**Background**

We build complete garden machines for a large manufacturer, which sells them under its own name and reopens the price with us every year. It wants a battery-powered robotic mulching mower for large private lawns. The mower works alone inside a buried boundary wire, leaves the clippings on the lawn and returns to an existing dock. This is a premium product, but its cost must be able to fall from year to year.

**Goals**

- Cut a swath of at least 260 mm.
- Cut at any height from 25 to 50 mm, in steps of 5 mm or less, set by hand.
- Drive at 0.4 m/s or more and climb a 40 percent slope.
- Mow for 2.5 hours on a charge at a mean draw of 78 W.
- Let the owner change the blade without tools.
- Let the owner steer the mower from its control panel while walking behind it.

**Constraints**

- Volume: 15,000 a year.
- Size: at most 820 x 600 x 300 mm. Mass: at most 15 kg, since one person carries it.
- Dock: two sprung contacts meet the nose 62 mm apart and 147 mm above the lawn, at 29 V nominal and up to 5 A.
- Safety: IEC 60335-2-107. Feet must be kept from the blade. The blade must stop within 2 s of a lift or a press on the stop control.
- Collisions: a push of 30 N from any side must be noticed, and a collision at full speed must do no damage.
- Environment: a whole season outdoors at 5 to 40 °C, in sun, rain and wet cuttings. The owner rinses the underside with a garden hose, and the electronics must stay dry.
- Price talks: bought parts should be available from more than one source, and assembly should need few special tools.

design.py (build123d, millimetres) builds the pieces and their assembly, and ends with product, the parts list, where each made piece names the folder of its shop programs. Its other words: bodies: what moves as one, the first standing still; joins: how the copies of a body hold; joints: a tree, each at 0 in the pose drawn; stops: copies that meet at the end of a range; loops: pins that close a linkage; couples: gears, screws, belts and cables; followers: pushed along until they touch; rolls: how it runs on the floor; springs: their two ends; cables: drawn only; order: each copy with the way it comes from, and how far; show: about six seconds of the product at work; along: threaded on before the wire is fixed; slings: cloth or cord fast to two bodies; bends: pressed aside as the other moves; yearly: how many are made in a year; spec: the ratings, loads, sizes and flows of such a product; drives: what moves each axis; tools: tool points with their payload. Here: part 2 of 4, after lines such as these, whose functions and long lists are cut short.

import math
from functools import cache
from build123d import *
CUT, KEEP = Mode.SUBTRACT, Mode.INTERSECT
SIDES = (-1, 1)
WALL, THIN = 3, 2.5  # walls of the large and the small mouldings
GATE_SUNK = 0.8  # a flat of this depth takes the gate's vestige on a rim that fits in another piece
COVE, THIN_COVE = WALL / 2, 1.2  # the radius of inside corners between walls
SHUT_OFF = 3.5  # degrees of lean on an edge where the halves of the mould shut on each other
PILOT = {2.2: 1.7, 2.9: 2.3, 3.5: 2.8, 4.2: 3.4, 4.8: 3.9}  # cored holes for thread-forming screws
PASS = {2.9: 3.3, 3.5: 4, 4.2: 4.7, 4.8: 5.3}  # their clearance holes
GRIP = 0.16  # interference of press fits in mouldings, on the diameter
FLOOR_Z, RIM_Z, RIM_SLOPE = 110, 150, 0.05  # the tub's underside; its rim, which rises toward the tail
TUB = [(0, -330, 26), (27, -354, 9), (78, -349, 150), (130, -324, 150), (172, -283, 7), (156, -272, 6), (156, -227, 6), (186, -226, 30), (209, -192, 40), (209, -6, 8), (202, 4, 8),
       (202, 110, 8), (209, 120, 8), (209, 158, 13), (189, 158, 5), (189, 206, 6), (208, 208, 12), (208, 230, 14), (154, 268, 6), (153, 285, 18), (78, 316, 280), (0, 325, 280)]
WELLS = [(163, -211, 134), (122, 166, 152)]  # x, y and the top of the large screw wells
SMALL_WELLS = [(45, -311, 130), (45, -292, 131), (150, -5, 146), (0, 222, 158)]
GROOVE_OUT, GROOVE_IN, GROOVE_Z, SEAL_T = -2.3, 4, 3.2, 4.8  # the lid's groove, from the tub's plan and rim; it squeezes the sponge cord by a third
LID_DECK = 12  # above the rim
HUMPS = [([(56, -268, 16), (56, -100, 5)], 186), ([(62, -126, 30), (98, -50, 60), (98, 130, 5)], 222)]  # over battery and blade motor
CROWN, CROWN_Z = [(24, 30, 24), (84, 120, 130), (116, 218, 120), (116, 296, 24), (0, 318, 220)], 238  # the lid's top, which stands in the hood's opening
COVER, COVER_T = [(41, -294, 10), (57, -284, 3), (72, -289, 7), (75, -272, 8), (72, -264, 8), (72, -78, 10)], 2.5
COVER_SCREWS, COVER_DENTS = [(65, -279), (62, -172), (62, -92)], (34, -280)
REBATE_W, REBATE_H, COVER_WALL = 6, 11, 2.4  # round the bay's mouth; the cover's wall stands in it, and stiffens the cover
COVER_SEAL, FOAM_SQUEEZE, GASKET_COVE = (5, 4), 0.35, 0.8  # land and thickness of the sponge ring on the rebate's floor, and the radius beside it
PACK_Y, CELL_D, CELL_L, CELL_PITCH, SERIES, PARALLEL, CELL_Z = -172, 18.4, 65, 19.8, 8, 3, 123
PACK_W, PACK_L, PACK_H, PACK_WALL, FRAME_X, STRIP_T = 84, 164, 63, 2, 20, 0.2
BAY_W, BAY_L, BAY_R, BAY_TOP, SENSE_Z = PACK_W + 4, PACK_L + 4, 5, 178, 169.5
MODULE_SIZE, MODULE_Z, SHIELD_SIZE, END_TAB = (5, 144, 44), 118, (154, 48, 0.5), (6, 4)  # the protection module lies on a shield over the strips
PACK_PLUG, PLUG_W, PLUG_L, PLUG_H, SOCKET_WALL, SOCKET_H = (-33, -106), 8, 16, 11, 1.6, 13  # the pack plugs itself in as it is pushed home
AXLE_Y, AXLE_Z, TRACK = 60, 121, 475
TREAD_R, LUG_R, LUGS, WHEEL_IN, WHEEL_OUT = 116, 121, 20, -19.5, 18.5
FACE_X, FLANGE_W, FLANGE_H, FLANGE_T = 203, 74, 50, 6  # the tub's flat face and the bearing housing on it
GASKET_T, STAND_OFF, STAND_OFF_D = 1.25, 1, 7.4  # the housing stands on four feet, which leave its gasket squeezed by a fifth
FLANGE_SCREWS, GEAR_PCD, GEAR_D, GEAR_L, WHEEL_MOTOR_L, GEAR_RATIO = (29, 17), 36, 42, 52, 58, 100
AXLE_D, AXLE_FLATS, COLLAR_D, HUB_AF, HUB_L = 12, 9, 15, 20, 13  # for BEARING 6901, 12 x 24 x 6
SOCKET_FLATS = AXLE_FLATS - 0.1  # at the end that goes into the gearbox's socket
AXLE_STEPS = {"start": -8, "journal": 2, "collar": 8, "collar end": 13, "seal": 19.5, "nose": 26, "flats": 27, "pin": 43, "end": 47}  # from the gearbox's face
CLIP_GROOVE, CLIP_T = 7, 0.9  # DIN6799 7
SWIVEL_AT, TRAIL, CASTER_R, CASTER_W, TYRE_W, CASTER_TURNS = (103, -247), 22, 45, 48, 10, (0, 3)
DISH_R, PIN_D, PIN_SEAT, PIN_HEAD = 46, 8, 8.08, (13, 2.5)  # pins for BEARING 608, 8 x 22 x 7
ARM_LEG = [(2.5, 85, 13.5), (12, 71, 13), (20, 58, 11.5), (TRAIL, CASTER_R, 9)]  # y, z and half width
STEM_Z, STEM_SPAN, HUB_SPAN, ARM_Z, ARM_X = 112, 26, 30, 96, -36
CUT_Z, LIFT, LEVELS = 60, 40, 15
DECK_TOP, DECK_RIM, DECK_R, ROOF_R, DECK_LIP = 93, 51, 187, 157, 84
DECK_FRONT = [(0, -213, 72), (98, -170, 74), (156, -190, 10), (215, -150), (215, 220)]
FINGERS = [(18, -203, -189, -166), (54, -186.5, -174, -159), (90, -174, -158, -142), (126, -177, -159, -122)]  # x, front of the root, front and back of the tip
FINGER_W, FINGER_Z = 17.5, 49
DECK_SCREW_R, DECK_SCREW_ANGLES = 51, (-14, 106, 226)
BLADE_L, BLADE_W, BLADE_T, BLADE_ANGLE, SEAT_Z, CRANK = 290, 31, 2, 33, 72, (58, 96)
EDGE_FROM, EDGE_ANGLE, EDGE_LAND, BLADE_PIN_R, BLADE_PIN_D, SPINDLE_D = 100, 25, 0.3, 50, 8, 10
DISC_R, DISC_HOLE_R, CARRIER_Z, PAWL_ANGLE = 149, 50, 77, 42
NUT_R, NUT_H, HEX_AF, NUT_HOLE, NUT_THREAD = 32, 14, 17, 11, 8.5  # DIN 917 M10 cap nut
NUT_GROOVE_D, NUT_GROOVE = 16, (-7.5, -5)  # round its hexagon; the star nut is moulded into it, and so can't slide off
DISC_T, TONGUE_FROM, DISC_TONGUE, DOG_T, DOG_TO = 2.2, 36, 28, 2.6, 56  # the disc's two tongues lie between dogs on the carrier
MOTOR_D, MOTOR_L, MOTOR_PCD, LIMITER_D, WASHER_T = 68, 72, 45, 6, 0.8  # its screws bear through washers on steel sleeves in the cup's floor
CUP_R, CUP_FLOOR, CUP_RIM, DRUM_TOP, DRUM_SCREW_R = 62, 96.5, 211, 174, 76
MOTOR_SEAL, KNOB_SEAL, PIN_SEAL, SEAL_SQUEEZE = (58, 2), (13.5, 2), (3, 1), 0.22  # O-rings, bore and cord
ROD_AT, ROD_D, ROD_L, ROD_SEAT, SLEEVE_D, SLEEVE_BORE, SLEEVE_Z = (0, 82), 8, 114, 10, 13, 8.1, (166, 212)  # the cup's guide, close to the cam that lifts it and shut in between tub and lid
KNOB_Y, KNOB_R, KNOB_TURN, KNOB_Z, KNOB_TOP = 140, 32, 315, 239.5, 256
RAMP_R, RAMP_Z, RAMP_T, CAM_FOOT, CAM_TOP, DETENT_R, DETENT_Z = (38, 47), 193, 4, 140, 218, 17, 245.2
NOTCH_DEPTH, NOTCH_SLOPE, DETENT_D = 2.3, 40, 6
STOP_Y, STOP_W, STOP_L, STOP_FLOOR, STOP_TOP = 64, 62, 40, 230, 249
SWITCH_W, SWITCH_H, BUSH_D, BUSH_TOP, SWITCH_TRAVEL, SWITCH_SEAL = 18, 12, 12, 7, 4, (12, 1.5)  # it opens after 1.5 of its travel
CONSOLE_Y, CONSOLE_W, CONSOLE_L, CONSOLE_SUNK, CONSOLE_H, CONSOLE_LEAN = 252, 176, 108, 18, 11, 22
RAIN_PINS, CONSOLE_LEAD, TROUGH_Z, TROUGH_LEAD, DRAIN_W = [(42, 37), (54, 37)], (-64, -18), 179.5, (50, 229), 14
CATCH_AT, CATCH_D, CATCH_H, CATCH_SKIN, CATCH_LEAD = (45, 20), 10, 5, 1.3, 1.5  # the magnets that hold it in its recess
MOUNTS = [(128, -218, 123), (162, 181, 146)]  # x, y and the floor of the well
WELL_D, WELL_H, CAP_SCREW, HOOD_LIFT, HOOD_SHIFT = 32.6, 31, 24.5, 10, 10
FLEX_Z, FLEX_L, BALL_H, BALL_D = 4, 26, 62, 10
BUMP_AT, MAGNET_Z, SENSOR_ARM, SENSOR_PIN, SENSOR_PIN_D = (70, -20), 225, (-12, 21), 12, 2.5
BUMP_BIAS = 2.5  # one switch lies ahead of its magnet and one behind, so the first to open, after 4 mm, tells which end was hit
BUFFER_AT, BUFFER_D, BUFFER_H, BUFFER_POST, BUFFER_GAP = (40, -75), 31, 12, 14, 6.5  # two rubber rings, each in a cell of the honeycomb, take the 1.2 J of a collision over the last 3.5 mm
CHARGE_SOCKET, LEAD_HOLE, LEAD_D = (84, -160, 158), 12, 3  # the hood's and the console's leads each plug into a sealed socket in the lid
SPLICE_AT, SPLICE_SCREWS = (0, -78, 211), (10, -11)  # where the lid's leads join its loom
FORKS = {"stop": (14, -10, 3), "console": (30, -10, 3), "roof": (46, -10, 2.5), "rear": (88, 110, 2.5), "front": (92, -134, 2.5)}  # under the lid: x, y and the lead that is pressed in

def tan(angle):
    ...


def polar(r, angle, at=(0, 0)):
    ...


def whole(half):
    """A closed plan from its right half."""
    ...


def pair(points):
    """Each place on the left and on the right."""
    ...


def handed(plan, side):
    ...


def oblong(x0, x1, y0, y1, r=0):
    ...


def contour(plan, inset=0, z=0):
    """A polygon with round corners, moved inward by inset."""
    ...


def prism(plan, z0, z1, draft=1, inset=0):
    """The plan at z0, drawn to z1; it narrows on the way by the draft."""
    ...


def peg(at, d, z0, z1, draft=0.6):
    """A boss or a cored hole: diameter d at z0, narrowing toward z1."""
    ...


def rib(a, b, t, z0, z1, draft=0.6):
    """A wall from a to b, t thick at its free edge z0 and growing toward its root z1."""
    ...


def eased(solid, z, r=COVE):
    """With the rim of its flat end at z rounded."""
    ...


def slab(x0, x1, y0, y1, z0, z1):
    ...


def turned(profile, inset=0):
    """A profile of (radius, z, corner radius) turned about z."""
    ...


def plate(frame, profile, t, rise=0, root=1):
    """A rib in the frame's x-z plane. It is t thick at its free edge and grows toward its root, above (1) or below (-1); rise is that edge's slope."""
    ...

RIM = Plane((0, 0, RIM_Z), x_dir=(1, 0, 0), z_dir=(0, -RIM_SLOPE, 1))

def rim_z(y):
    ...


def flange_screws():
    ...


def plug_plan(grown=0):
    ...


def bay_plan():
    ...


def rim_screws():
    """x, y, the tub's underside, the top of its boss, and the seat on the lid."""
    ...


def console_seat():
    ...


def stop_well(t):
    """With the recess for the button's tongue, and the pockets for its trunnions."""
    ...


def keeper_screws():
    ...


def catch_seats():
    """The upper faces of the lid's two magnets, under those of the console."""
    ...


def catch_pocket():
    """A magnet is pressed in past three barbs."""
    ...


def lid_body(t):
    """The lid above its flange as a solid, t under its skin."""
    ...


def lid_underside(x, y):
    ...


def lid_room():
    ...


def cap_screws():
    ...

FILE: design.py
def sensor_seats():
    """Where each Hall switch is screwed from below, and the place that it watches: the four plungers, then the hood's two magnets."""
    lift = [((m[0] + math.copysign(1, m[0]) * SENSOR_ARM[0], m[1] + SENSOR_ARM[1], m[2] - THIN), m[:2]) for m in pair(MOUNTS)]
    watched = [(s * BUMP_AT[0], BUMP_AT[1] + s * BUMP_BIAS) for s in SIDES]
    return lift + [((x, y - math.hypot(*SENSOR_ARM), HUMPS[1][1] - THIN - 0.6), (x, y)) for x, y in watched]


def pointing(at, toward):
    return Pos(*at) * Rot(0, 0, math.degrees(math.atan2(toward[1] - at[1], toward[0] - at[0])))


def splice_screws():
    return [(SPLICE_AT[0] + x, SPLICE_AT[1] + y, SPLICE_AT[2]) for x, y in pair([SPLICE_SCREWS])]


def fork(x, y, d):
    roof = lid_underside(x, y)
    return [rib((x + s * (d / 2 + 0.65), y - 2.5), (x + s * (d / 2 + 0.65), y + 2.5), 1.2, roof - 6, roof + 1) for s in SIDES]


def buffer_post(side):
    """Hollow, on four ribs under the roof."""
    (x, y), top = handed([BUFFER_AT], side)[0], HUMPS[1][1]
    ribs = [rib(polar(3, a, (x, y)), polar(reach, a, (x, y)), 1.8, top - 10, top - 1) for a, reach in ((90, 30), (270, 49), (90 - 90 * side, 44), (90 + 90 * side, 22))]
    return peg((x, y), BUFFER_POST, top - 10, top + BUFFER_H + 1, 0.5).fuse(*ribs)


KNOB_SEAL_Z = KNOB_Z - 1.3 * KNOB_SEAL[1]
SEAL_LEAD, SEAL_LEAD_ANGLE = 1.5, 18  # the cone on the cam's shaft over which the greased O-ring goes on; the lid's bore has one half as long


def make_lid():
    knob, ball = (0, KNOB_Y), (0, KNOB_Y + DETENT_R)
    with BuildPart() as lid:
        add([RIM * prism(whole(TUB), -3.5, GROOVE_Z + THIN, 4, GROOVE_OUT - 2.4), lid_body(0)])
        add(lid_room(), mode=CUT)
        add(RIM * (prism(whole(TUB), -4, GROOVE_Z, 4, GROOVE_OUT - 0.3) - prism(whole(TUB), -4, GROOVE_Z, -4, GROOVE_IN + 0.3)), mode=CUT)
        # Wells for the hood mounts; bosses for screws, sensors and magnets
        deck = lambda p: rim_z(p[1]) + LID_DECK - THIN / 2
        bosses = [peg(m, WELL_D + 5.2, deck(m), m[2] - THIN) + peg(m, WELL_D + 5.2, deck(m), m[2] + WELL_H) for m in pair(MOUNTS)]
        bosses += [peg(p, 8, deck(p), p[2] - 15) + peg(p, 8, deck(p), p[2]) for p in cap_screws()]
        bosses += [peg(w, d, w[2], lid_underside(w[0], w[1]) + 1.5, -0.6) for ws, d in ((WELLS, 10), (SMALL_WELLS, 7.4)) for w in pair(ws)]
        bosses += [peg(p, 6, p[2], lid_underside(p[0], p[1]) + 1.5, -0.6) for p, _ in sensor_seats()] + [peg(p, 6.4, HUMPS[1][1] - 1, p[2] + 9.3) for p, _ in sensor_seats()[4:]]
        bosses += [peg(p, CATCH_D + 3.6, p[2] - CATCH_H - CATCH_LEAD, 230, -0.6) - console_seat() * slab(-99, 99, -99, 99, -CONSOLE_SUNK - THIN / 2, 60) for p in catch_seats()]
        bosses += [pointing(at, toward) * peg((SENSOR_PIN, 0), SENSOR_PIN_D, 1, -3) for at, toward in sensor_seats()] + [peg(p, 6, p[2], HUMPS[1][1] - 1, -0.6) for p in splice_screws()]
        bosses += [peg((x, y), 9.6, low, seat - 3, -0.6) + peg((x, y), 9.8, seat - 3, seat) for x, y, _, low, seat in rim_screws()] + [peg(p, 7.4, CROWN_Z - 1, CROWN_Z - 12.5) for p in keeper_screws()]
        # Posts for the buffers, forks for the leads, and two ribs that keep the stop switch from turning
        bosses += [buffer_post(s) for s in SIDES] + [prong for name, at in FORKS.items() for p in ([at] if name in ("stop", "console") else pair([at])) for prong in fork(*p)]
        bosses += [rib((x, STOP_Y - 6), (x, STOP_Y + 6), 1.4, STOP_FLOOR - THIN - 5, STOP_FLOOR - 1) for x in (s * (SWITCH_W / 2 + 0.9) for s in SIDES)]
        # The guide rod's upper seat, the height cam's bearing, the detent's pocket and the knob's end stop
        bosses += [peg(ROD_AT, SLEEVE_D, SLEEVE_Z[1] + 1.5, CROWN_Z - 1, -0.6) - stop_well(1)]
        bosses += [peg(at, d, CROWN_Z - 1, low) + peg(at, d, CROWN_Z - 1, high) for at, d, low, high in ((knob, 20.4, CAM_TOP + 0.4, CROWN_Z + 2), (ball, 10.4, CAM_TOP + 4, DETENT_Z - 0.7))]
        bosses += [prism([polar(r, a, knob) for r, a in ((23, -112.5), (28.5, -112.5), (28.5, -90), (23, -90))], CROWN_Z - 1, CROWN_Z + 5)]
        add(bosses)
        holes = [peg(m, WELL_D, m[2], m[2] + WELL_H + 1, -0.6) for m in pair(MOUNTS)] + [peg(p, PILOT[3.5], p[2], p[2] - 13) for p in cap_screws()]
        holes += [peg(w, PILOT[d], w[2], lid_underside(w[0], w[1])) for ws, d in ((WELLS, 4.8), (SMALL_WELLS, 3.5)) for w in pair(ws)]
        holes += [peg(p, PILOT[2.9], p[2], min(p[2] + 20, max(p[2] + 7.5, lid_underside(p[0], p[1]) + 0.4))) for p, _ in sensor_seats()]
        holes += [peg(p, 3.4, lid_underside(p[0], p[1]) + 4, p[2] + 21.5, 2) for p, _ in sensor_seats()[:4]]
        holes += [Pos(*p) * catch_pocket() for p in catch_seats()] + [peg(ROD_AT, ROD_D + 0.4, SLEEVE_Z[1], STOP_FLOOR - THIN) + peg(ROD_AT, ROD_D + 3, SLEEVE_Z[1] + 1, SLEEVE_Z[1] + 4, 30)]
        holes += [peg(knob, 14.6, CAM_TOP, CROWN_Z), peg(knob, 17, KNOB_SEAL_Z, CROWN_Z + 3, 0), peg(ball, DETENT_D + 0.4, DETENT_Z, CAM_TOP + 6.5, 0.5), peg((0, STOP_Y), BUSH_D + 0.2, STOP_FLOOR - 4, STOP_FLOOR + 1, 0)]
        holes += [peg(knob, 17, CROWN_Z + 2 - SEAL_LEAD / 2, CROWN_Z + 3, -SEAL_LEAD_ANGLE)]
        holes += [peg(p, LEAD_HOLE + 0.1, p[2] - 4, p[2] + 1, 0) for p in (CHARGE_SOCKET, (*TROUGH_LEAD, TROUGH_Z))] + [peg((x, y), PASS[4.8], seat, low, -0.6) for x, y, _, low, seat in rim_screws()]
        holes += [peg(p, PILOT[3.5], CROWN_Z, CROWN_Z - 10) for p in keeper_screws()] + [peg(p, PILOT[2.9], p[2], p[2] + 8) for p in splice_screws()]
        holes += [peg(p, BUFFER_POST - 5, HUMPS[1][1] - 11, HUMPS[1][1] + BUFFER_H - 1.5) for p in pair([BUFFER_AT])]
        holes += [rib(polar(KNOB_R + 2, a, knob), polar(KNOB_R + 6, a, knob), 1, CROWN_Z - 0.5, CROWN_Z + 1, 10) for k in range(LEVELS) for a in [-90 + k * KNOB_TURN / (LEVELS - 1)]]
        add(holes, mode=CUT)
    return lid.part


def make_lid_seal():
    with BuildPart() as seal:
        add(prism(whole(TUB), 0, SEAL_T, 3, GROOVE_OUT + 0.4))
        add(prism(whole(TUB), 0, SEAL_T, -3, GROOVE_IN - 0.4), mode=CUT)
    return seal.part


def make_battery_cover():
    low, top = FLOOR_Z - COVER_T, FLOOR_Z + REBATE_H - COVER_SEAL[1] * (1 - FOAM_SQUEEZE)
    with BuildPart() as cover:
        add(prism(whole(COVER), FLOOR_Z, low, 5))
        add(prism(bay_plan(), FLOOR_Z, top, 1, -(REBATE_W + COVER_WALL) / 2) - prism(bay_plan(), FLOOR_Z, top, -1, -(REBATE_W - COVER_WALL) / 2))
        fillet(cover.edges().filter_by_position(Axis.Z, FLOOR_Z, FLOOR_Z).filter_by(lambda e: e.distance_to(Face(contour(bay_plan(), 0, FLOOR_Z))) < REBATE_W - 1), THIN_COVE)
        add([peg(p, PASS[4.2], low, FLOOR_Z, 0) for p in pair(COVER_SCREWS)], mode=CUT)
        add([prism([(x - 3.5, y - 3.5), (x + 3.5, y - 3.5), (x + 3.5, y + 3.5, 3.3), (x - 3.5, y + 3.5, 3.3)], low, low + 1.2, 5) for x, y in pair([COVER_DENTS])], mode=CUT)
    return cover.part


def cover_seal_edges():
    """Width, length and corner radius of the gasket's outer and inner edge."""
    return [(BAY_W + g, BAY_L + g, BAY_R + g / 2) for g in (REBATE_W + COVER_SEAL[0], REBATE_W - COVER_SEAL[0])]


def make_cover_gasket():
    outer, inner = cover_seal_edges()
    with BuildPart() as gasket:
        with BuildSketch():
            RectangleRounded(*outer)
            RectangleRounded(*inner, mode=CUT)
        extrude(amount=COVER_SEAL[1])
    return gasket.part


VENT_BARB_W, VENT_GRIP = 5, WALL + 0.15


def make_vent_cap():
    """It covers the breather in the nose; air passes under its rim and through the four slits that let its two barbs spring."""
    with BuildPart() as cap:
        add(turned([(0, -5.5), (10, -5, 12), (14, -3.6, 1.5), (14.2, -1), (14.1, 0), (12.4, 0), (12.3, -2.4), (8.55, -3), (8.5, 0), (7.93, 0), (7.86, WALL + 2), (6.8, WALL + 2), (6.7, -3.3), (0, -3.6)]))
        add(turned([(7.5, VENT_GRIP), (8.4, VENT_GRIP), (8.4, VENT_GRIP + 0.3), (7.7, WALL + 2), (7.5, WALL + 2)]) & slab(-9, 9, -VENT_BARB_W / 2, VENT_BARB_W / 2, 0, 9))
        add([rib(polar(r0, a), polar(r1, a), 1.2, z, 6) for a in range(45, 360, 90) for r0, r1, z in ((5, 9.5, -2.6), (11, 15, -1))], mode=CUT)
    return cap.part


# ---- Battery ----


STRIP_X = CELL_L / 2 + STRIP_T
MODULE_BACK = -STRIP_X - SHIELD_SIZE[2] - MODULE_SIZE[0]


def row_y(i):
    return PACK_Y + (i - (SERIES - 1) / 2) * CELL_PITCH


def cell_spots():
    return [(row_y(i), CELL_Z + j * CELL_PITCH, i) for i in range(SERIES) for j in range(PARALLEL)]


def pack_plan():
    return oblong(-PACK_W / 2, PACK_W / 2, -PACK_L / 2, PACK_L / 2, 4)


def make_battery_case():
    with BuildPart() as case:
        add(prism(pack_plan(), 0, PACK_H, -0.6))
        # Ribs stop the block of cells both ways: on its strips, and on the module's back
        ribs = [rib((x, y), (math.copysign(PACK_W / 2 - 1, x), y), 1.2, 48, 1) for x in (STRIP_X + 0.8, MODULE_BACK - 0.8) for y in (i * CELL_PITCH for i in (-2.5, -0.5, 0.5, 2.5))]
        room = prism(pack_plan(), PACK_WALL, PACK_H, -0.6, PACK_WALL).cut(*ribs).solid()
        roots = [e for e in room.edges() if 40 < e.length < 48 and abs(e.center().X) > PACK_W / 2 - PACK_WALL]
        add(room.fillet(THIN_COVE, [*room.edges().group_by(Axis.Z)[0], *roots]), mode=CUT)
        # Slots for the cell frames
        add([rib((x, s * (PACK_L / 2 - 1)), (x, s * (PACK_L / 2 - 3.2)), 1.2, 14, 1) for s in SIDES for f in SIDES for x in (f * (FRAME_X - 2.5), f * (FRAME_X + 2.5))])
    return case.part


def make_battery_lid():
    grown = PACK_H * tan(0.6)
    with BuildPart() as lid:
        add(prism(pack_plan(), 0, PACK_WALL, 2, -grown))
        add(prism(pack_plan(), 0, -1.5, 2, PACK_WALL - grown + 0.1) - prism(pack_plan(), 0, -1.5, -2, PACK_WALL - grown + 1.4) - slab(-FRAME_X - 3, FRAME_X + 3, -99, 99, -3, 0))
        add(Pos(PACK_PLUG[0], PACK_PLUG[1] - PACK_Y) * prism(plug_plan(0.05), 0, PACK_WALL, 0), mode=CUT)
    return lid.part


def make_battery_plug():
    """z = 0 is the top of the pack."""
    with BuildPart() as plug:
        add([prism(plug_plan(), -PACK_WALL - 0.8, PLUG_H - 1, 0), prism(plug_plan(), PLUG_H - 1, PLUG_H, 45), prism(plug_plan(1.5), 0, 1.2, 0)])
    return plug.part


def make_battery_socket():
    """z = 0 is the bay's ceiling; two barbs catch above it."""
    x = PLUG_W / 2 + SOCKET_WALL
    with BuildPart() as socket:
        add([prism(plug_plan(SOCKET_WALL), 0, SOCKET_H, 0), prism(plug_plan(3), -1.3, 0, 0)])
        add([Solid.extrude(Plane.XZ.offset(2) * Face(contour(handed([(x, WALL + 0.1), (x + 0.4, WALL + 0.1), (x, WALL + 2)], s))), (0, 4, 0)) for s in SIDES])
        add(prism(plug_plan(0.2), -1.3, PLUG_H - 2, 0), mode=CUT)
    return socket.part


def make_cell_frame():
    low, high = FLOOR_Z + PACK_WALL - CELL_Z, FLOOR_Z + PACK_H - CELL_Z
    with BuildPart() as frame:
        with BuildSketch():
            with Locations((0, (low + high) / 2)):
                RectangleRounded(PACK_L - 2 * PACK_WALL - 0.2, high - low, 2)
            with Locations(*((y - PACK_Y, z - CELL_Z) for y, z, _ in cell_spots())):
                Circle(CELL_D / 2 + 0.2, mode=CUT)
            with Locations(*((row_y(i + 0.5) - PACK_Y, SENSE_Z - CELL_Z) for i in range(0, SERIES, 2))):
                Circle(1.25, mode=CUT)
        extrude(amount=1.5, both=True)
    return frame.part


def strip_size(columns):
    return (columns - 1) * CELL_PITCH + 10, (PARALLEL - 1) * CELL_PITCH + 10


def strip_plan(columns):
    """A strip over one row ends the pack, and has a tab for its lead."""
    (w, h), (tab, high) = strip_size(columns), END_TAB
    return whole([(w / 2, -h / 2, 1.5), *([(w / 2, h / 2, 1), (tab / 2, h / 2, 0.5), (tab / 2, h / 2 + high, 1)] if columns == 1 else [(w / 2, h / 2, 1.5)])])


def make_cell_strip(columns):
    """Nickel silver strip, spot welded over one or two rows of cells, with two pilot holes."""
    with BuildPart() as strip:
        with BuildSketch():
            add(Face(contour(strip_plan(columns))))
            with GridLocations(0, CELL_PITCH, 1, 2):
                Circle(1.5, mode=CUT)
        extrude(amount=STRIP_T)
    return strip.part


def make_cell_shield():
    with BuildPart() as shield:
        with BuildSketch():
            RectangleRounded(*SHIELD_SIZE[:2], 3)
        extrude(amount=SHIELD_SIZE[2])
    return shield.part


PAD_SIZE = (30, 60, BAY_TOP - FLOOR_Z - PACK_H - PACK_WALL + 1)


def make_battery_pad():
    with BuildPart() as pad:
        with BuildSketch():
            RectangleRounded(*PAD_SIZE[:2], 5)
        extrude(amount=PAD_SIZE[2])
    return pad.part


# ---- Drive wheels: z runs out along the axle ----

HUB_IN, WEB_Z, BED_R = FACE_X + STAND_OFF + AXLE_STEPS["flats"] - TRACK / 2, FACE_X + STAND_OFF + AXLE_STEPS["pin"] - TRACK / 2, 98
DISC_CATCH = (-12.7, 14.6)  # the ledges behind which the inner and the outer disc snap
BARB_ROOM = 0.25  # between the outer disc's barb and its ledge, with the disc on the wheel's web
OUTER_BARB_Z = DISC_CATCH[1] - BARB_ROOM


def double_d(d, flats, z0, z1, draft=0):
    return peg((0, 0), d, z0, z1, draft) & prism(oblong(-d, d, -flats / 2, flats / 2), z0, z1, draft)


def hexagon(af, r=0):
    return [(*polar(af / math.sqrt(3), 60 * k), r) for k in range(6)]


def hub_bore(z0, z1):
    return double_d(AXLE_D + 0.1, AXLE_FLATS + 0.1, z0, z1)


def make_wheel_hub():
    """It takes the torque from the axle's flats, and spreads it over the wheel's hexagon."""
    with BuildPart() as hub:
        add(prism(hexagon(HUB_AF, 1), 0, HUB_L, 0))
        add(hub_bore(0, HUB_L), mode=CUT)
    return hub.part


def make_drive_wheel():
    with BuildPart() as wheel:
        # Tread, side wall, the ring whose beads hold both discs, web and hub
        add(turned([(0, WEB_Z), (BED_R - 0.1, WEB_Z), (BED_R, DISC_CATCH[1]), (BED_R - 0.55, DISC_CATCH[1]), (BED_R - 0.55, 15.2), (BED_R - 0.2, WHEEL_OUT), (TREAD_R - 0.8, WHEEL_OUT, 2), (TREAD_R, 0), (TREAD_R - 0.8, WHEEL_IN), (TREAD_R - 3.3, WHEEL_IN),
                    (TREAD_R - 3.7, WHEEL_OUT - WALL, 1), (BED_R + 3.2, WHEEL_OUT - WALL, 1), (BED_R + 2.8, -16), (BED_R + 0.6, -16), (BED_R, -13.3), (BED_R, DISC_CATCH[0]), (BED_R + 0.55, DISC_CATCH[0]), (BED_R + 0.2, WEB_Z - WALL, 1), (0, WEB_Z - WALL)]))
        add(prism(hexagon(HUB_AF + 5.4, 3), HUB_IN, WEB_Z - 1, -0.6))
        add([plate(Plane.XY.rotated((0, 0, a)), [(7, HUB_IN + 0.5), (22, HUB_IN + 0.5), (BED_R + 1, -10), (BED_R + 1, WEB_Z - 1), (7, WEB_Z - 1)], 1.8) for a in range(0, 360, 36)])
        lug = [(TREAD_R - 2, -3), (LUG_R, -2.2, 1.2), (LUG_R, 2.2, 1.2), (TREAD_R - 2, 3)]
        with PolarLocations(0, LUGS):
            add([prism(lug, 0, WHEEL_OUT + 1), prism(lug, 0, WHEEL_IN + 2).rotate(Axis.Z, 180 / LUGS)])
        add([prism(hexagon(HUB_AF + 0.35, 1), HUB_IN, HUB_IN + HUB_L, 0.6), double_d(AXLE_D + 0.2, AXLE_FLATS + 0.4, HUB_IN, WEB_Z)], mode=CUT)
    return wheel.part


def make_outer_disc():
    with BuildPart() as disc:
        add(turned([(0, 17.5), (52, 17, 8), (61, 12.8, 8), (76, 13.4, 12), (89, 18, 6), (BED_R - 0.9, 18, 1), (BED_R - 0.7, OUTER_BARB_Z), (BED_R - 0.1, OUTER_BARB_Z), (BED_R - 0.12, OUTER_BARB_Z - 1), (BED_R - 0.8, WEB_Z), (BED_R - 2.4, WEB_Z), (BED_R - 2.8, 16, THIN_COVE),
                    (89.4, 16, 4), (76.4, 11.4, 14), (60.6, 10.8, 10), (51.6, 15, 6), (0, 15.5)]))
        add([prism(oblong(BED_R - 0.1 - GATE_SUNK, BED_R + 1, -20, 20), OUTER_BARB_Z, z, -1) for z in (WEB_Z, WHEEL_OUT)], mode=CUT)  # the flat for the gate, inside the wheel's ring
    return disc.part


def make_inner_disc():
    with BuildPart() as disc:
        add(turned([(19, -13), (BED_R - 2.3, -16, THIN_COVE), (BED_R - 2.1, -10), (BED_R - 0.5, -10), (BED_R + 0.35, -11.6), (BED_R + 0.45, DISC_CATCH[0]), (BED_R - 0.15, DISC_CATCH[0]), (BED_R - 0.4, -18, 1.5), (BED_R - 4, -18), (19, -15)]))
        add(slab(BED_R + 0.45 - GATE_SUNK, BED_R + 1, -20, 20, -18, -10), mode=CUT)  # the flat for the gate, inside the wheel's ring
    return disc.part


def flange_plan():
    return oblong(-FLANGE_W / 2, FLANGE_W / 2, -FLANGE_H / 2, FLANGE_H / 2, 6)


def gear_screws():
    return [polar(GEAR_PCD / 2, a) for a in (45, 135, 225, 315)]


HOUSING_BORE = [(12.5, 0), (12, 0.5), (12, AXLE_STEPS["collar end"] + 6), (11, AXLE_STEPS["collar end"] + 6), (11, AXLE_STEPS["seal"] + 5), (7, AXLE_STEPS["seal"] + 5), (7, AXLE_STEPS["nose"])]  # BEARING 6901, seal 12 x 22 x 5


def make_bearing_housing(as_cast=False):
    with BuildPart() as housing:
        add([prism(flange_plan(), 0, FLANGE_T, 2), peg((0, 0), 29.9, FLANGE_T, AXLE_STEPS["nose"], 1), *(peg(p, STAND_OFF_D, 0, -STAND_OFF, 5) for p in flange_screws())])
        add([peg(p, PASS[4.2], -STAND_OFF, FLANGE_T, -1.5) for p in flange_screws()] + [peg(p, 3.4, 0, FLANGE_T, -1.5) for p in gear_screws()], mode=CUT)
        if as_cast:
            add(turned([(0, 0), (11.6, 0), (11.2, 18.5), (10.6, 18.5), (10.45, 24), (6.6, 24), (6.5, AXLE_STEPS["nose"]), (0, AXLE_STEPS["nose"])]), mode=CUT)
        else:
            add(turned([(0, 0), *HOUSING_BORE, (0, AXLE_STEPS["nose"])]), mode=CUT)
    return housing.part


GASKET_BORE, GASKET_HOLE = GEAR_D - 0.6, STAND_OFF_D + 0.6  # it hugs the gearbox, so that the gearbox screws' holes don't pass it by


def make_housing_gasket():
    with BuildPart() as gasket:
        with BuildSketch():
            RectangleRounded(FLANGE_W, FLANGE_H, 6)
            Circle(GASKET_BORE / 2, mode=CUT)
            with Locations(*flange_screws()):
                Circle(GASKET_HOLE / 2, mode=CUT)
        extrude(amount=GASKET_T)
    return gasket.part


def clip_groove(z):
    """The groove for a DIN6799 7 clip in an 8 mm pin, as points of a profile."""
    return [(PIN_D / 2, z), (CLIP_GROOVE / 2, z), (CLIP_GROOVE / 2, z + CLIP_T + 0.1), (PIN_D / 2, z + CLIP_T + 0.1)]


def axle_profile():
    s, r = AXLE_STEPS, AXLE_D / 2
    return [(r - 0.5, s["start"]), (r, s["start"] + 0.5), (r, s["collar"]), (COLLAR_D / 2, s["collar"]), (COLLAR_D / 2, s["collar end"]), (r, s["collar end"]), (r, s["pin"] - 0.5), (r - 0.5, s["pin"]),
            *clip_groove(s["pin"])[1:], (PIN_D / 2, s["end"] - 0.5), (PIN_D / 2 - 0.5, s["end"])]


def make_wheel_axle():
    s = AXLE_STEPS
    with BuildPart() as axle:
        add(turned([(0, s["start"]), *axle_profile(), (0, s["end"])]))
        ends = ((SOCKET_FLATS, s["start"], s["journal"] - 0.5), (AXLE_FLATS, s["flats"], s["pin"]))
        add([slab(-9, 9, side * flats / 2, side * 9, z0, z1) for side in SIDES for flats, z0, z1 in ends], mode=CUT)
    return axle.part


def make_gearbox_case():
    r = GEAR_D / 2
    with BuildPart() as case:
        add(turned([(9.2, 2), (11.98, 2), (11.98, 0), (r, 0), (r, -GEAR_L), (6, -GEAR_L), (6, 3 - GEAR_L), (r - 3, 3 - GEAR_L), (r - 3, -9), (9.2, -9)]))
        add([peg(p, 3, 0, -7, 0) for p in gear_screws()], mode=CUT)
    return case.part


def make_gearbox_output():
    with BuildPart() as output:
        add(turned([(0, 1), (9.15, 1), (9.15, -9.1), (GEAR_D / 2 - 3.1, -9.1), (GEAR_D / 2 - 3.1, 3.1 - GEAR_L), (4.6, 3.1 - GEAR_L), (4.6, 16 - GEAR_L), (0, 16 - GEAR_L)]))
        add(double_d(AXLE_D + 0.04, AXLE_FLATS + 0.04, AXLE_STEPS["start"] - 0.5, 1), mode=CUT)
    return output.part


LEAD_EXIT = 10  # both leads leave by a gland in the end face, so they go ahead of the motor through the tub's wall


def make_wheel_stator():
    r, l = GEAR_D / 2, WHEEL_MOTOR_L
    with BuildPart() as stator:
        add(turned([(2.55, 0), (r, 0), (r, -l, 2), (0, -l), (0, 3 - l), (2.55, 3 - l), (2.55, 9 - l), (r - 2, 9 - l), (r - 2, 13 - l), (11.4, 13 - l), (11.4, -10), (r - 2, -10), (r - 2, -6), (2.55, -6)]))
        add(prism(oblong(-8, 8, LEAD_EXIT - 4, LEAD_EXIT + 4, 3), -l, -l - 3, 0))
    return stator.part


def make_wheel_rotor():
    l = WHEEL_MOTOR_L
    with BuildPart() as rotor:
        add(turned([(0, 14), (4.4, 14), (4.4, 4), (2.5, 4), (2.5, -6.1), (5, -6.1), (5, -10), (11, -10), (11, 13 - l), (5, 13 - l), (5, 9.1 - l), (2.5, 9.1 - l), (2.5, 3.5 - l), (0, 3.5 - l)]))
    return rotor.part


# ---- Casters ----


def axle_seat(x=0):
    """The frame on a caster's wheel axis, in the arm's coordinates; z points away from the arm."""
    return Plane((x, TRAIL, CASTER_R), x_dir=(0, 1, 0), z_dir=(1, 0, 0))

def make_caster_arm(as_cast=False):
    leg_x, hub_z = ARM_X + 6.5, ARM_Z + 6
    stations = [((0, 0, hub_z), 0, 4.2, 9), ((-16, 0, hub_z), 0, 4.1, 11), ((leg_x + 4.5, 0, hub_z - 4.5), 45, 4.1, 13), *(((leg_x, y, z), 90, 4.1, wide) for y, z, wide in ARM_LEG)]
    with BuildPart() as arm:
        for at, tilt, thick, wide in stations:
            with BuildSketch(Plane(at, x_dir=(0, 1, 0), z_dir=(-math.cos(math.radians(tilt)), 0, -math.sin(math.radians(tilt))))):
                Ellipse(wide, thick)
        loft()
        add(turned([(0, ARM_Z), (7, ARM_Z), (10.5, ARM_Z + 0.6, 1), (10.5, STEM_Z - 4.5, 1), (6, STEM_Z - 3.5), (6, STEM_Z), (0, STEM_Z)]))
        add(axle_seat() * turned([(0, ARM_X), (7, ARM_X), (10.5, ARM_X + 0.6, 1), (10.5, ARM_X + 10.5, 1), (7, ARM_X + 12), (6, -HUB_SPAN / 2), (0, -HUB_SPAN / 2)]))
        d, draft = (PIN_D - 0.6, 1.5) if as_cast else (PIN_D, 0)
        add([peg((0, 0), d, ARM_Z, STEM_Z, draft), axle_seat() * peg((0, 0), d, ARM_X, -HUB_SPAN / 2, draft)], mode=CUT)
    return arm.part


STEM_GRIP, AXLE_GRIP, KNURL_L = STEM_Z + STEM_SPAN - ARM_Z, HUB_SPAN / 2 - ARM_X, 12


def pin_profile(grip, as_headed=False):
    d, h = PIN_HEAD
    shank = [(PIN_SEAT / 2, grip + 3.5)] if as_headed else [(PIN_D / 2, KNURL_L + 1), *clip_groove(grip), (PIN_D / 2, grip + 3.5)]
    return [(0, -h), (d / 2 - 0.6, -h), (d / 2, 0.6 - h), (d / 2, 0), (PIN_SEAT / 2, 0), (PIN_SEAT / 2, KNURL_L), *shank, (PIN_D / 2 - 0.5, grip + 4), (0, grip + 4)]


def make_caster_pin(grip):
    """Knurled under its head, where it is pressed into the arm."""
    with BuildPart() as pin:
        add(turned(pin_profile(grip)))
    return pin.part


CASTER_SCREW_R, CASTER_WEB = 21, 13


def make_caster_half():
    r, w, edge, hub = CASTER_R, CASTER_W / 2, TYRE_W / 2, HUB_SPAN / 2
    with BuildPart() as half:
        add(turned([(9.5, 0), (13.2, 0), (13.4, CASTER_WEB - THIN), (30, CASTER_WEB - THIN, 2), (32.4, w - THIN - 0.6, 1.5), (r - 5.6, w - THIN, 5), (r - 3.4, 12, 20), (r - 3.2, edge), (r - 0.5, edge),
                    (r - 0.7, 9), (r - 1.1, 9.2), (r - 1.3, 12.5), (r - 1.7, 12.7), (r - 3.4, w, 7), (30.4, w, 2), (28, CASTER_WEB, 1), (13.6, CASTER_WEB), (13.5, hub),
                    (11.4, hub), (11 - GRIP / 2, hub - 0.5), (11 - GRIP / 2, hub - 7), (9.4, hub - 7)]))  # BEARING 608
        with PolarLocations(CASTER_SCREW_R, 6, 30):
            add(peg((0, 0), 6.4, 0, CASTER_WEB - 1, -1))
        add([rib(polar(13, a), polar(29.5, a), 1.4, hub, CASTER_WEB - 1) for a in range(0, 360, 60)])
        add([peg(polar(CASTER_SCREW_R, a), PASS[2.9], 0, CASTER_WEB) for a in (30, 150, 270)] + [peg(polar(CASTER_SCREW_R, -a), PILOT[2.9], 0, CASTER_WEB - 1.8) for a in (30, 150, 270)], mode=CUT)
    return half.part


def make_caster_tyre():
    r, edge = CASTER_R, TYRE_W / 2
    upper = [(r - 0.2, edge, 0.5), (r - 3.25, edge), (r - 3.4, edge + 2.5), (r - 5, edge + 2.5)]
    with BuildPart() as tyre:
        add(turned([(r, 0), *upper, (r - 5.2, 0), *((p[0], -p[1], *p[2:]) for p in reversed(upper))]))
    return tyre.part


# ---- Mowing unit ----


def deck_bowl(t):
    """The deck's bowl as a solid, t under its skin; it runs on past the front edge."""
    plan = lambda f: whole([(139 + 2 * f, -260, 5), (ROOF_R + (DECK_R - ROOF_R) * f, -62, 300), (ROOF_R + (DECK_R - ROOF_R) * f, ROOF_R + (DECK_R - ROOF_R) * f, ROOF_R - 1 + (DECK_R - ROOF_R) * f)])
    stages = [(DECK_RIM - bool(t), 1, 1.3 * t), (DECK_RIM + 2, 0.998, 1.35 * t), (DECK_RIM + 7, 0.95, 1.4 * t), (DECK_TOP - 8 - 0.4 * t, 0.3, 1.2 * t), (DECK_TOP - t, 0, 0.5 * t)]
    return Solid.make_loft([contour(plan(f), inset, z) for z, f, inset in stages], ruled=True)


def finger(side, row, t):
    """One finger of the comb, t under its skin."""
    x, front, tip_front, tip_back = row
    back = lambda u: min(-math.sqrt((DISC_R + 3) ** 2 - u * u), tip_back + 16)
    root = [(x - FINGER_W / 2, front, 8), (x + FINGER_W / 2, front, 8), (x + FINGER_W / 2, back(x + FINGER_W / 2), 1.5), (x - FINGER_W / 2, back(x - FINGER_W / 2), 1.5)]
    tip = [(x - 2, tip_front, 1.8), (x + 2, tip_front, 1.8), (x + 2, tip_back, 1), (x - 2, tip_back, 1)]
    at = lambda z: handed([tuple(a + (b - a) * (DECK_TOP - WALL - z) / (DECK_TOP - WALL - FINGER_Z) for a, b in zip(p, q)) for p, q in zip(root, tip)], side)
    return Solid.make_loft([contour(at(z), t, z) for z in ((DECK_TOP + 0.5, FINGER_Z + 7) if t else (DECK_TOP - 1, FINGER_Z))], ruled=True)


def deck_outline():
    return prism(whole(DECK_FRONT), 40, DECK_TOP + 1, 0.7, -0.9)


def deck_ramp():
    """Takes the side walls up toward the front corners."""
    return Solid.extrude(Plane.YZ.offset(-260) * Face(contour([(-300, 30), (-100, 30), (-100, DECK_RIM - 1), (-190, DECK_RIM + 18), (-300, DECK_RIM + 18)])), (520, 0, 0))


def deck_screws():
    return [polar(DECK_SCREW_R, a) for a in DECK_SCREW_ANGLES]


DECK_BORE = MOTOR_PCD + 15


def make_deck():
    with BuildPart() as deck:
        add(deck_bowl(0))
        add(deck_bowl(WALL) - (slab(-250, 250, -300, -100, DECK_LIP, DECK_TOP + 1) - prism(whole(DECK_FRONT), DECK_LIP - 1, DECK_TOP + 1, 2, 2)), mode=CUT)
        add(deck_outline(), mode=KEEP)
        add(deck_ramp(), mode=CUT)
        add([finger(s, row, 0) for row in FINGERS for s in SIDES])
        add([finger(s, row, 2.1) for row in FINGERS for s in SIDES], mode=CUT)
        add([peg((0, 0), DECK_BORE, DECK_TOP - 4, DECK_TOP + 1, 0), *(peg(p, PASS[4.8], DECK_TOP - 4, DECK_TOP + 1, 0) for p in deck_screws())], mode=CUT)
    return deck.part


def motor_screws():
    return [polar(MOTOR_PCD / 2, a) for a in (45, 135, 225, 315)]


RAMP_RISE = LIFT / KNOB_TURN  # mm a degree
FORK_PIN, FORK_H, WEB_T = 4.6, 7.5, 5
FORK_HALF = RAMP_T / 2 + FORK_PIN / 2 * math.hypot(1, math.degrees(RAMP_RISE) / RAMP_R[0])  # from the ramp's middle to the centre of each pin's rounded edge


def cup_room():
    bosses = [peg(p, 9.6, CUP_FLOOR - 1, CUP_FLOOR + 14) + rib(polar(DECK_SCREW_R + 3, a), polar(CUP_R, a), 2, CUP_FLOOR + 12, CUP_FLOOR - 1) for p, a in zip(deck_screws(), DECK_SCREW_ANGLES)]
    room = eased(peg((0, 0), 2 * (CUP_R - 2.2), CUP_RIM, CUP_FLOOR, 0.55), CUP_FLOOR).cut(*bosses)
    holes = [peg(p, LIMITER_D + 0.1, CUP_FLOOR + 1, DECK_TOP, 0) for p in motor_screws()]
    (bore, cord), floor = MOTOR_SEAL, CUP_FLOOR - MOTOR_SEAL[1] * (1 - SEAL_SQUEEZE)
    holes += [turned(oblong(bore / 2 - 0.2, bore / 2 + cord + 0.5, floor, CUP_FLOOR + 1))]
    notch = prism(oblong(-CUP_R - 4, 10 - CUP_R, 16, 36), CUP_RIM, CUP_RIM - 12, 5)  # for the motor's leads
    return room.fuse(*holes, notch, peg((0, 0), 26.1, CUP_FLOOR + 1, DECK_TOP, 0))


def deck_pilots():
    """Blind, so that no water passes the deck's screws."""
    return [peg(p, PILOT[4.8], DECK_TOP, CUP_FLOOR + 11.5) for p in deck_screws()]


def sleeve_cores():
    return [peg(ROD_AT, SLEEVE_BORE - 0.5, z, sum(SLEEVE_Z) / 2) for z in SLEEVE_Z]


def make_motor_cup(as_moulded=False):
    tip, (low, high), lift = KNOB_Y - RAMP_R[1] - 1, SLEEVE_Z, (FORK_H - FORK_PIN) / 2
    front, back = ROD_AT[1] - SLEEVE_D / 2 + 1, ROD_AT[1] + SLEEVE_D / 2 - 1
    with BuildPart() as cup:
        add(peg((0, 0), 2 * CUP_R, DECK_TOP, CUP_RIM, 0))
        add(turned([(DECK_BORE / 2 - 2.1, DECK_TOP), (DECK_BORE / 2 - 2, DECK_TOP - 2), (DECK_BORE / 2 - 0.4, DECK_TOP - 2), (DECK_BORE / 2 - 0.25, DECK_TOP)]))  # centres the deck
        # The arm passes the drum's slot; its sleeve slides on the guide rod, and its two pins take the cam's ramp between them
        with BuildSketch(Plane.YZ):
            Polygon((CUP_R - 1, RAMP_Z - 13), (CUP_R + 6, RAMP_Z - 13), (front, low + 1), (back, low + 1), (tip, RAMP_Z - 11), (tip, RAMP_Z + 11), (back, CUP_RIM - 1), (CUP_R - 1, CUP_RIM - 1), align=None)
        extrude(amount=WEB_T / 2, both=True)
        add(peg(ROD_AT, SLEEVE_D, low, high, 0))
        with BuildSketch(Plane.XZ.offset(1 - tip)):
            with Locations((0, RAMP_Z + FORK_HALF + lift), (0, RAMP_Z - FORK_HALF - lift - 0.3)):
                SlotOverall(FORK_H, FORK_PIN, 90)
        extrude(amount=-10)
        add([cup_room(), *deck_pilots(), *(sleeve_cores() if as_moulded else [peg(ROD_AT, SLEEVE_BORE, low, high, 0)])], mode=CUT)
    return cup.part


def drum_slot():
    return prism(oblong(-WEB_T / 2 - 0.5, WEB_T / 2 + 0.5, CUP_R - 5, CUP_R + 9), RAMP_Z - 13 - LIFT, DRUM_TOP + 1, -SHUT_OFF)


def make_guide_drum():
    foot, seat = FLOOR_Z + WALL, FLOOR_Z + 15
    with BuildPart() as drum:
        # It keeps the cup from swinging about the guide rod, and takes knocks on the deck
        add(turned([(CUP_R + 1.1, foot), (CUP_R + 3.6, foot), (CUP_R + 3.8, seat), (CUP_R + 3, DRUM_TOP), (CUP_R + 1, DRUM_TOP), (CUP_R + 0.5, DRUM_TOP - 0.8)]))
        with PolarLocations(0, 4, 45):
            add(prism([(CUP_R + 2, -9), (DRUM_SCREW_R + 6, -6, 5), (DRUM_SCREW_R + 6, 6, 5), (CUP_R + 2, 9)], seat, seat + WALL, 2) - peg((DRUM_SCREW_R, 0), PASS[4.2], seat, seat + WALL, 0))
        add(drum_slot(), mode=CUT)
    return drum.part


CAM_OVER, CAM_PAST = 9, 9  # degrees of ramp beyond each end of the knob's turn, and of wall that the gap's leaning flanks trim


def ramp_sweep(section, past=0):
    """A section of (radius, z), worked out from the height of the ramp's middle, led once round the cam."""
    first, last, frames = -CAM_OVER - past, KNOB_TURN + CAM_OVER + past, []
    for k in range(25):
        a = first + (last - first) * k / 24
        frames.append(Plane.XZ.rotated((0, 0, -90 - a)) * contour(section(RAMP_Z - a * RAMP_RISE)))
    return Solid.make_loft(frames)


def cam_gap():
    """The sector between the ramp's two ends."""
    return prism([polar(r, -90 + a) for r, a in ((26, CAM_OVER - 2), (150, CAM_OVER), (150, 360 - KNOB_TURN - CAM_OVER), (26, 362 - KNOB_TURN - CAM_OVER))], CAM_FOOT, CAM_TOP - WALL, SHUT_OFF, -1)


def make_height_cam():
    inner, outer = RAMP_R
    roof, shaft = CAM_TOP - WALL, CROWN_Z + 2.5
    wall = lambda z: [(outer - 0.1, z - RAMP_T / 2), (outer, z), (outer - 0.1, z + RAMP_T / 2), (inner - 0.5, z + RAMP_T / 2, THIN_COVE), (inner - 1.5, CAM_TOP - 1), (inner - 6.5, CAM_TOP - 1),
                      (inner - 6.5, roof + 0.05), (inner - 4.25, roof + 0.05, THIN_COVE), (inner - 3.3, z - RAMP_T / 2)]
    with BuildPart() as cam:
        add(ramp_sweep(wall, CAM_PAST))
        add(cam_gap(), mode=CUT)
        add(turned([(5.2, CAM_FOOT), (7.6, CAM_FOOT), (8.4, roof, THIN_COVE), (inner - 2.4, roof), (inner - 2.5, CAM_TOP), (7.1, CAM_TOP), (6.9, shaft - SEAL_LEAD, 1),
                    (6.9 - SEAL_LEAD * tan(SEAL_LEAD_ANGLE), shaft, 0.3), (0, shaft), (0, CROWN_Z - 3), (4.2, CROWN_Z - 3, THIN_COVE)]))
        add([rib(polar(7, a), polar(inner - 2.8, a), 1.8, CAM_TOP - 17, CAM_TOP - 1) for a in range(-30, 270, 70)])
        add(double_d(11, 8, shaft, KNOB_TOP - 7, 0.6))
        add(peg((0, 0), PILOT[3.5], KNOB_TOP - 7, CROWN_Z - 1), mode=CUT)
    return cam.part


def make_height_knob():
    roof, step, half = KNOB_TOP - THIN, KNOB_TURN / (LEVELS - 1), (NOTCH_DEPTH + 0.2) / tan(NOTCH_SLOPE)
    with BuildPart() as knob:
        add(turned([(0, KNOB_TOP - 4.5), (4.2, KNOB_TOP - 4.5), (4.4, KNOB_TOP), (KNOB_R - 1.5, KNOB_TOP, 4), (KNOB_R - 0.6, KNOB_Z), (KNOB_R - 2.8, KNOB_Z), (KNOB_R - 3.8, roof, 2),
                    (DETENT_R + 1.9, roof, THIN_COVE), (DETENT_R + 1.7, DETENT_Z), (DETENT_R - 1.7, DETENT_Z), (DETENT_R - 1.9, roof, THIN_COVE), (8.45, roof, THIN_COVE), (8.3, KNOB_Z), (7.15, KNOB_Z), (7.1, CROWN_Z + 2.7), (0, CROWN_Z + 2.7)]))  # the hub's lip keeps the O-ring in
        # Grip ribs, a pointer, and the lug that meets the lid's stop at both ends
        with PolarLocations(0, 16):
            add(peg((KNOB_R - 1.4, 0), 3.6, KNOB_Z, KNOB_TOP - 4, 3))
        add(rib((0, -12), (0, 5 - KNOB_R), 2, KNOB_TOP + 0.8, KNOB_TOP - 1, 10))
        lug = [polar(r, a) for r, a in ((23, -90), (KNOB_R - 1.5, -90), (KNOB_R - 1.5, -67.5), (23, -67.5))]
        add(prism(lug, KNOB_Z, roof + 1, -0.6, 0.04) - prism(lug, KNOB_Z, roof + 1, 0.6, 1.8))
        with PolarLocations(0, round(360 / step), 90):
            add(Solid.extrude(Plane.YZ.offset(DETENT_R - 3) * Face(contour([(-half, DETENT_Z - 0.2), (half, DETENT_Z - 0.2), (0, DETENT_Z + NOTCH_DEPTH)])), (6, 0, 0)), mode=CUT)
        add([double_d(11.1, 8.1, CROWN_Z + 2.5, KNOB_TOP - 7, 0.6), peg((0, 0), PASS[3.5], CROWN_Z, KNOB_TOP, 0)], mode=CUT)
    return knob.part


def make_blade_stator():
    r, top = MOTOR_D / 2, CUP_FLOOR + MOTOR_L
    with BuildPart() as stator:
        add(turned([(8.5, DECK_TOP - 1), (13, DECK_TOP - 1), (13, CUP_FLOOR), (r, CUP_FLOOR), (r, top, 3), (0, top), (0, top - 3), (11, top - 3), (11, top - 11), (r - 2, top - 11), (r - 2, top - 16), (18.5, top - 16),
                    (18.5, CUP_FLOOR + 17), (r - 2, CUP_FLOOR + 17), (r - 2, CUP_FLOOR + 12), (16, CUP_FLOOR + 12), (16, CUP_FLOOR + 2), (8.5, CUP_FLOOR + 2)]))
        add([peg(p, 4, CUP_FLOOR, CUP_FLOOR + 9, 0) for p in motor_screws()], mode=CUT)
    return stator.part


HUB_TOP, SPINDLE_END = DECK_TOP - 4, SEAT_Z - NUT_THREAD + 0.5


def make_blade_rotor():
    top = CUP_FLOOR + MOTOR_L
    with BuildPart() as rotor:
        add(turned([(0, HUB_TOP), (7.5, HUB_TOP), (7.5, CUP_FLOOR + 2.1), (10, CUP_FLOOR + 2.1), (10, CUP_FLOOR + 17), (18, CUP_FLOOR + 17), (18, top - 16), (6.25, top - 16), (6.25, top - 3.2), (0, top - 3.2)]))
        add([double_d(AXLE_D + 1, SPINDLE_D + 0.5, SEAT_Z + BLADE_T + 0.5, HUB_TOP), peg((0, 0), SPINDLE_D, SPINDLE_END, HUB_TOP, 0)])
    return rotor.part


BLADE_RIB = 1.5


def blade_sheet(lift):
    """All that lies above the blade's underside (lift 0) or its top (lift BLADE_T): the crank, and the rib pressed down into each arm."""
    reach, slope = BLADE_L / 2 + 20, (SEAT_Z - CUT_Z) / (CRANK[1] - CRANK[0])
    shift = lift * math.tan(math.atan(slope) / 2)
    knees = [(CRANK[0] + shift, SEAT_Z + lift), (CRANK[1] + shift, CUT_Z + lift)]
    side = [(reach, CUT_Z + lift), (reach, 100), (-reach, 100), (-reach, CUT_Z + lift), *((-x, z) for x, z in reversed(knees)), *knees]
    sheet = Solid.extrude(Plane.XZ.offset(-40) * Face(contour(side)), (0, -80, 0))
    stations = [(NUT_R + 1, SEAT_Z + lift, -0.3), (NUT_R + 6, SEAT_Z + lift, BLADE_RIB), (*knees[0], BLADE_RIB), (*knees[1], BLADE_RIB), (124, CUT_Z + lift, BLADE_RIB), (129, CUT_Z + lift, -0.3)]
    hat = lambda x, z, deep: Wire.make_polygon([(x, s * (8.5 - 0.5 * lift - 1.8 * d), z - d) for s, d in ((1, -0.8), (1, deep), (-1, deep), (-1, -0.8))])
    bead = Solid.make_loft([hat(*s) for s in stations], ruled=True)
    return sheet.fuse(bead, bead.mirror(Plane.YZ))


def blade_holes():
    return [(0, SPINDLE_D + 0.2), *((s * BLADE_PIN_R, BLADE_PIN_D + 0.2) for s in SIDES)]


def make_blade():
    with BuildPart() as blade:
        with BuildSketch(Plane.XY.offset(CUT_Z - 5)):
            Circle(BLADE_L / 2)
            Rectangle(2 * BLADE_L, BLADE_W, mode=KEEP)
            for x, d in blade_holes():
                with Locations((x, 0)):
                    Circle(d / 2, mode=CUT)
        extrude(amount=30)
        add(blade_sheet(0) - blade_sheet(BLADE_T), mode=KEEP)
        # Four cutting edges, since it turns both ways
        wedge = [(BLADE_W / 2, CUT_Z + EDGE_LAND), (BLADE_W / 2, CUT_Z + EDGE_LAND + 2), (BLADE_W / 2 - 2 / tan(EDGE_ANGLE), CUT_Z + EDGE_LAND + 2)]
        add([Solid.extrude(Plane.YZ.offset(i * EDGE_FROM) * Face(contour(handed(wedge, j))), (i * 60, 0, 0)) for i in SIDES for j in SIDES], mode=CUT)
    return blade.part


def strip_along(points, t, r):
    """The plan of a wall t thick along a bent line."""
    spots = [Vector(*p) for p in points]
    ways = [(spots[min(k + 1, len(spots) - 1)] - spots[max(k - 1, 0)]).normalized() for k in range(len(spots))]
    edge = lambda s: [(p.X - s * w.Y * t / 2, p.Y + s * w.X * t / 2, 0 if k in (0, len(spots) - 1) else r) for k, (p, w) in enumerate(zip(spots, ways))]
    return edge(1) + edge(-1)[::-1]


PAWL_ARM, PAWL_BITE = 3.2, 1.5  # stiff enough that the pawls stay in at 4000 rpm
NUT_NOTCHES, NOTCH_FLANKS = 22, (30, 45)  # the nut clicks past the pawls: on at about 1.5 Nm, off at 2.5, five times what its own inertia asks when the blade strikes


def vee(tip, deep):
    """The tip of a pawl or the root of a notch at that radius, and the ends of its two flanks."""
    on, off = NOTCH_FLANKS
    return [(tip + deep, deep / tan(off)), (tip, 0), (tip + deep, -deep / tan(on))]


def make_blade_carrier():
    seat, low, flank = SEAT_Z + BLADE_T, SEAT_Z - WALL, BLADE_W / 2 + 0.2
    horn = [(29.5, 26.5), (36, 29.5), (38.5, 36), (34, 41)]
    # Lugs that flank the blade, a pocketed rim with a fixed tab, and a spring arm with its pawl and finger tab
    lug = [(30, flank), (53, flank), (53.5, flank + 2.4), (41, flank + 4.5), (33, flank + 7)]
    lugs = [prism(handed(lug, s), CARRIER_Z, low) - prism(handed([(35, flank + 1.6), (45, flank + 1.6), (36, flank + 4.2)], s), low, seat - 0.5, 2) for s in SIDES]
    pockets = [[polar(34.6, a - 4), polar(39, a), polar(34.6, a + 4)] if k % 2 else [polar(39, a - 4), polar(39, a + 4), polar(34.6, a)] for k, a in enumerate(range(96, 143, 9))]
    rim = prism([polar(24, 146), polar(24, 88), polar(41, 88), (*polar(42.4, 103), 38), (*polar(42.4, 131), 38), polar(41, 146)], CARRIER_Z, low + 1.5)
    rim = rim.cut(peg((0, 0), 2 * NUT_R + 1.6, low, seat, 1), *(prism(p, low, seat - 0.5, 2) for p in pockets))
    arm = prism(strip_along([polar(39.5, a) for a in (91, 75, 58, PAWL_ANGLE - 1)], PAWL_ARM, 30), CARRIER_Z, low - 1)
    lead_in = peg((0, 0), 2 * NUT_R + 3, low - 3, low + 0.5, 45)
    pawl = prism([*vee(NUT_R - PAWL_BITE, PAWL_BITE + 0.2), (39.8, -1.5), (39.8, 1.5)], CARRIER_Z, low - 1.8, 0.55).rotate(Axis.Z, PAWL_ANGLE) - lead_in
    dogs = [prism(oblong(TONGUE_FROM, DOG_TO, *sorted((s * (DISC_TONGUE / 2 + 0.05), s * (DISC_TONGUE / 2 + DOG_T)))), CARRIER_Z, CARRIER_Z + DISC_T + 0.6) for s in SIDES]
    tabs = [prism(strip_along(handed(horn, s), 1.8, 4), CARRIER_Z, low - 2) for s in SIDES]
    with BuildPart() as carrier:
        with BuildSketch(Plane.XY.offset(seat)):
            Circle(NUT_R - 3)
            RectangleRounded(2 * CRANK[0] - 2, 2 * flank + 2, 2)
        extrude(amount=CARRIER_Z - seat)
        add(peg((0, 0), 19, CARRIER_Z, HUB_TOP, 1))
        with PolarLocations(0, 2):
            add([peg((BLADE_PIN_R, 0), BLADE_PIN_D, seat, low + 0.5, 0.5), *(rib(polar(8, a), polar(26, a), 2, CARRIER_Z + 4, CARRIER_Z - 1) for a in (0, 60, 120))])
            for feature in (*lugs, *dogs, rim, arm, pawl, *tabs):
                add(feature)
        add([double_d(AXLE_D + 1.05, SPINDLE_D + 0.55, CARRIER_Z, z, -0.6) for z in (seat, HUB_TOP)], mode=CUT)
        add([peg((s * BLADE_PIN_R, 0), PILOT[3.5], low, CARRIER_Z) for s in SIDES], mode=CUT)
    return carrier.part


def make_blade_disc():
    t = DISC_T
    with BuildPart() as disc:
        add(turned([(DISC_HOLE_R, CARRIER_Z), (64, CARRIER_Z, 40), (DISC_R - 0.3, CUT_Z + 7, 4), (DISC_R, CUT_Z + 15), (DISC_R - 2, CUT_Z + 15), (DISC_R - 2.3, CUT_Z + 7.3 + t, 2), (64, CARRIER_Z + t, 40), (DISC_HOLE_R, CARRIER_Z + t)]))
        # Two tongues lie on the carrier, behind the blade; the carrier's dogs flank them and stand in the disc's notches, so the screws carry no torque
        with BuildSketch(Plane.XY.offset(CARRIER_Z)):
            with PolarLocations(TONGUE_FROM, 2):
                RectangleRounded(DOG_TO + 2 - TONGUE_FROM, DISC_TONGUE, 1.5, align=(Align.MIN, Align.CENTER))
        extrude(amount=t)
        add([slab(i * TONGUE_FROM, i * (DOG_TO + 0.3), j * DISC_TONGUE / 2, j * (DISC_TONGUE / 2 + DOG_T + 0.1), CARRIER_Z, CARRIER_Z + t) for i in SIDES for j in SIDES], mode=CUT)
        add([peg((s * BLADE_PIN_R, 0), PASS[3.5], CARRIER_Z, CARRIER_Z + t, 0) for s in SIDES], mode=CUT)
    return disc.part


def grooved_hexagon():
    return prism(hexagon(HEX_AF), -NUT_H, 0, 0) - turned(oblong(NUT_GROOVE_D / 2, HEX_AF, *NUT_GROOVE))


def make_cap_nut():
    """z = 0 is the face that bears on the blade."""
    with BuildPart() as nut:
        add(grooved_hexagon())
        add([peg((0, 0), SPINDLE_D, 0, -NUT_THREAD, 0), peg((0, 0), 8.5, 0, -NUT_HOLE, 0), peg((0, 0), 5, -NUT_H, 0.3 - NUT_H, 0)], mode=CUT)
    return nut.part


def make_star_nut():
    low = 0.5 - NUT_H
    star = [p for k in range(6) for p in ((*polar(29.5, 60 * k), 4.5), (*polar(19.6, 60 * k + 30), 14))]
    with BuildPart() as nut:
        with BuildSketch(Plane.XY.offset(-WALL)):
            Circle(NUT_R)
            with PolarLocations(0, NUT_NOTCHES, BLADE_ANGLE + PAWL_ANGLE):
                Polygon(*vee(NUT_R - PAWL_BITE - 0.1, PAWL_BITE + 0.3), align=None, mode=CUT)
        extrude(amount=WALL - 0.2)
        add(prism(star, -WALL, low, 2))
        add([peg((0, 0), 37, low, -WALL, 2), *(peg(polar(23, a), 4.6, 0, low + 2, 2) for a in range(0, 360, 60))], mode=CUT)
        add(prism(hexagon(HEX_AF + 6.5, 1.5), -WALL, low, 2))
        add(grooved_hexagon(), mode=CUT)
    return nut.part


# ---- Hood mounts: z = 0 is the floor of the well ----

PLUNGER_FLANGE, PLUNGER_H, FLEX_D, FLEX_WIRE, FLEX_GRIP = 2.5, 25, 14, 2.6, 0.24  # the spring is twisted onto its two spigots
SPIGOT_D, PIVOT_Z = FLEX_D - 2 * FLEX_WIRE + FLEX_GRIP, FLEX_Z + FLEX_L / 2
LIFT_MAGNET_D, LIFT_MAGNET_H, LIFT_MAGNET_Z = 6, 2, 0.7
TIE_LIP, TIE_PLAY = (PIVOT_Z - 0.5, PIVOT_Z + 1), 0.6  # a screw in the post hangs under this lip of the plunger, where the spring bends; it carries the chassis when the hood is lifted
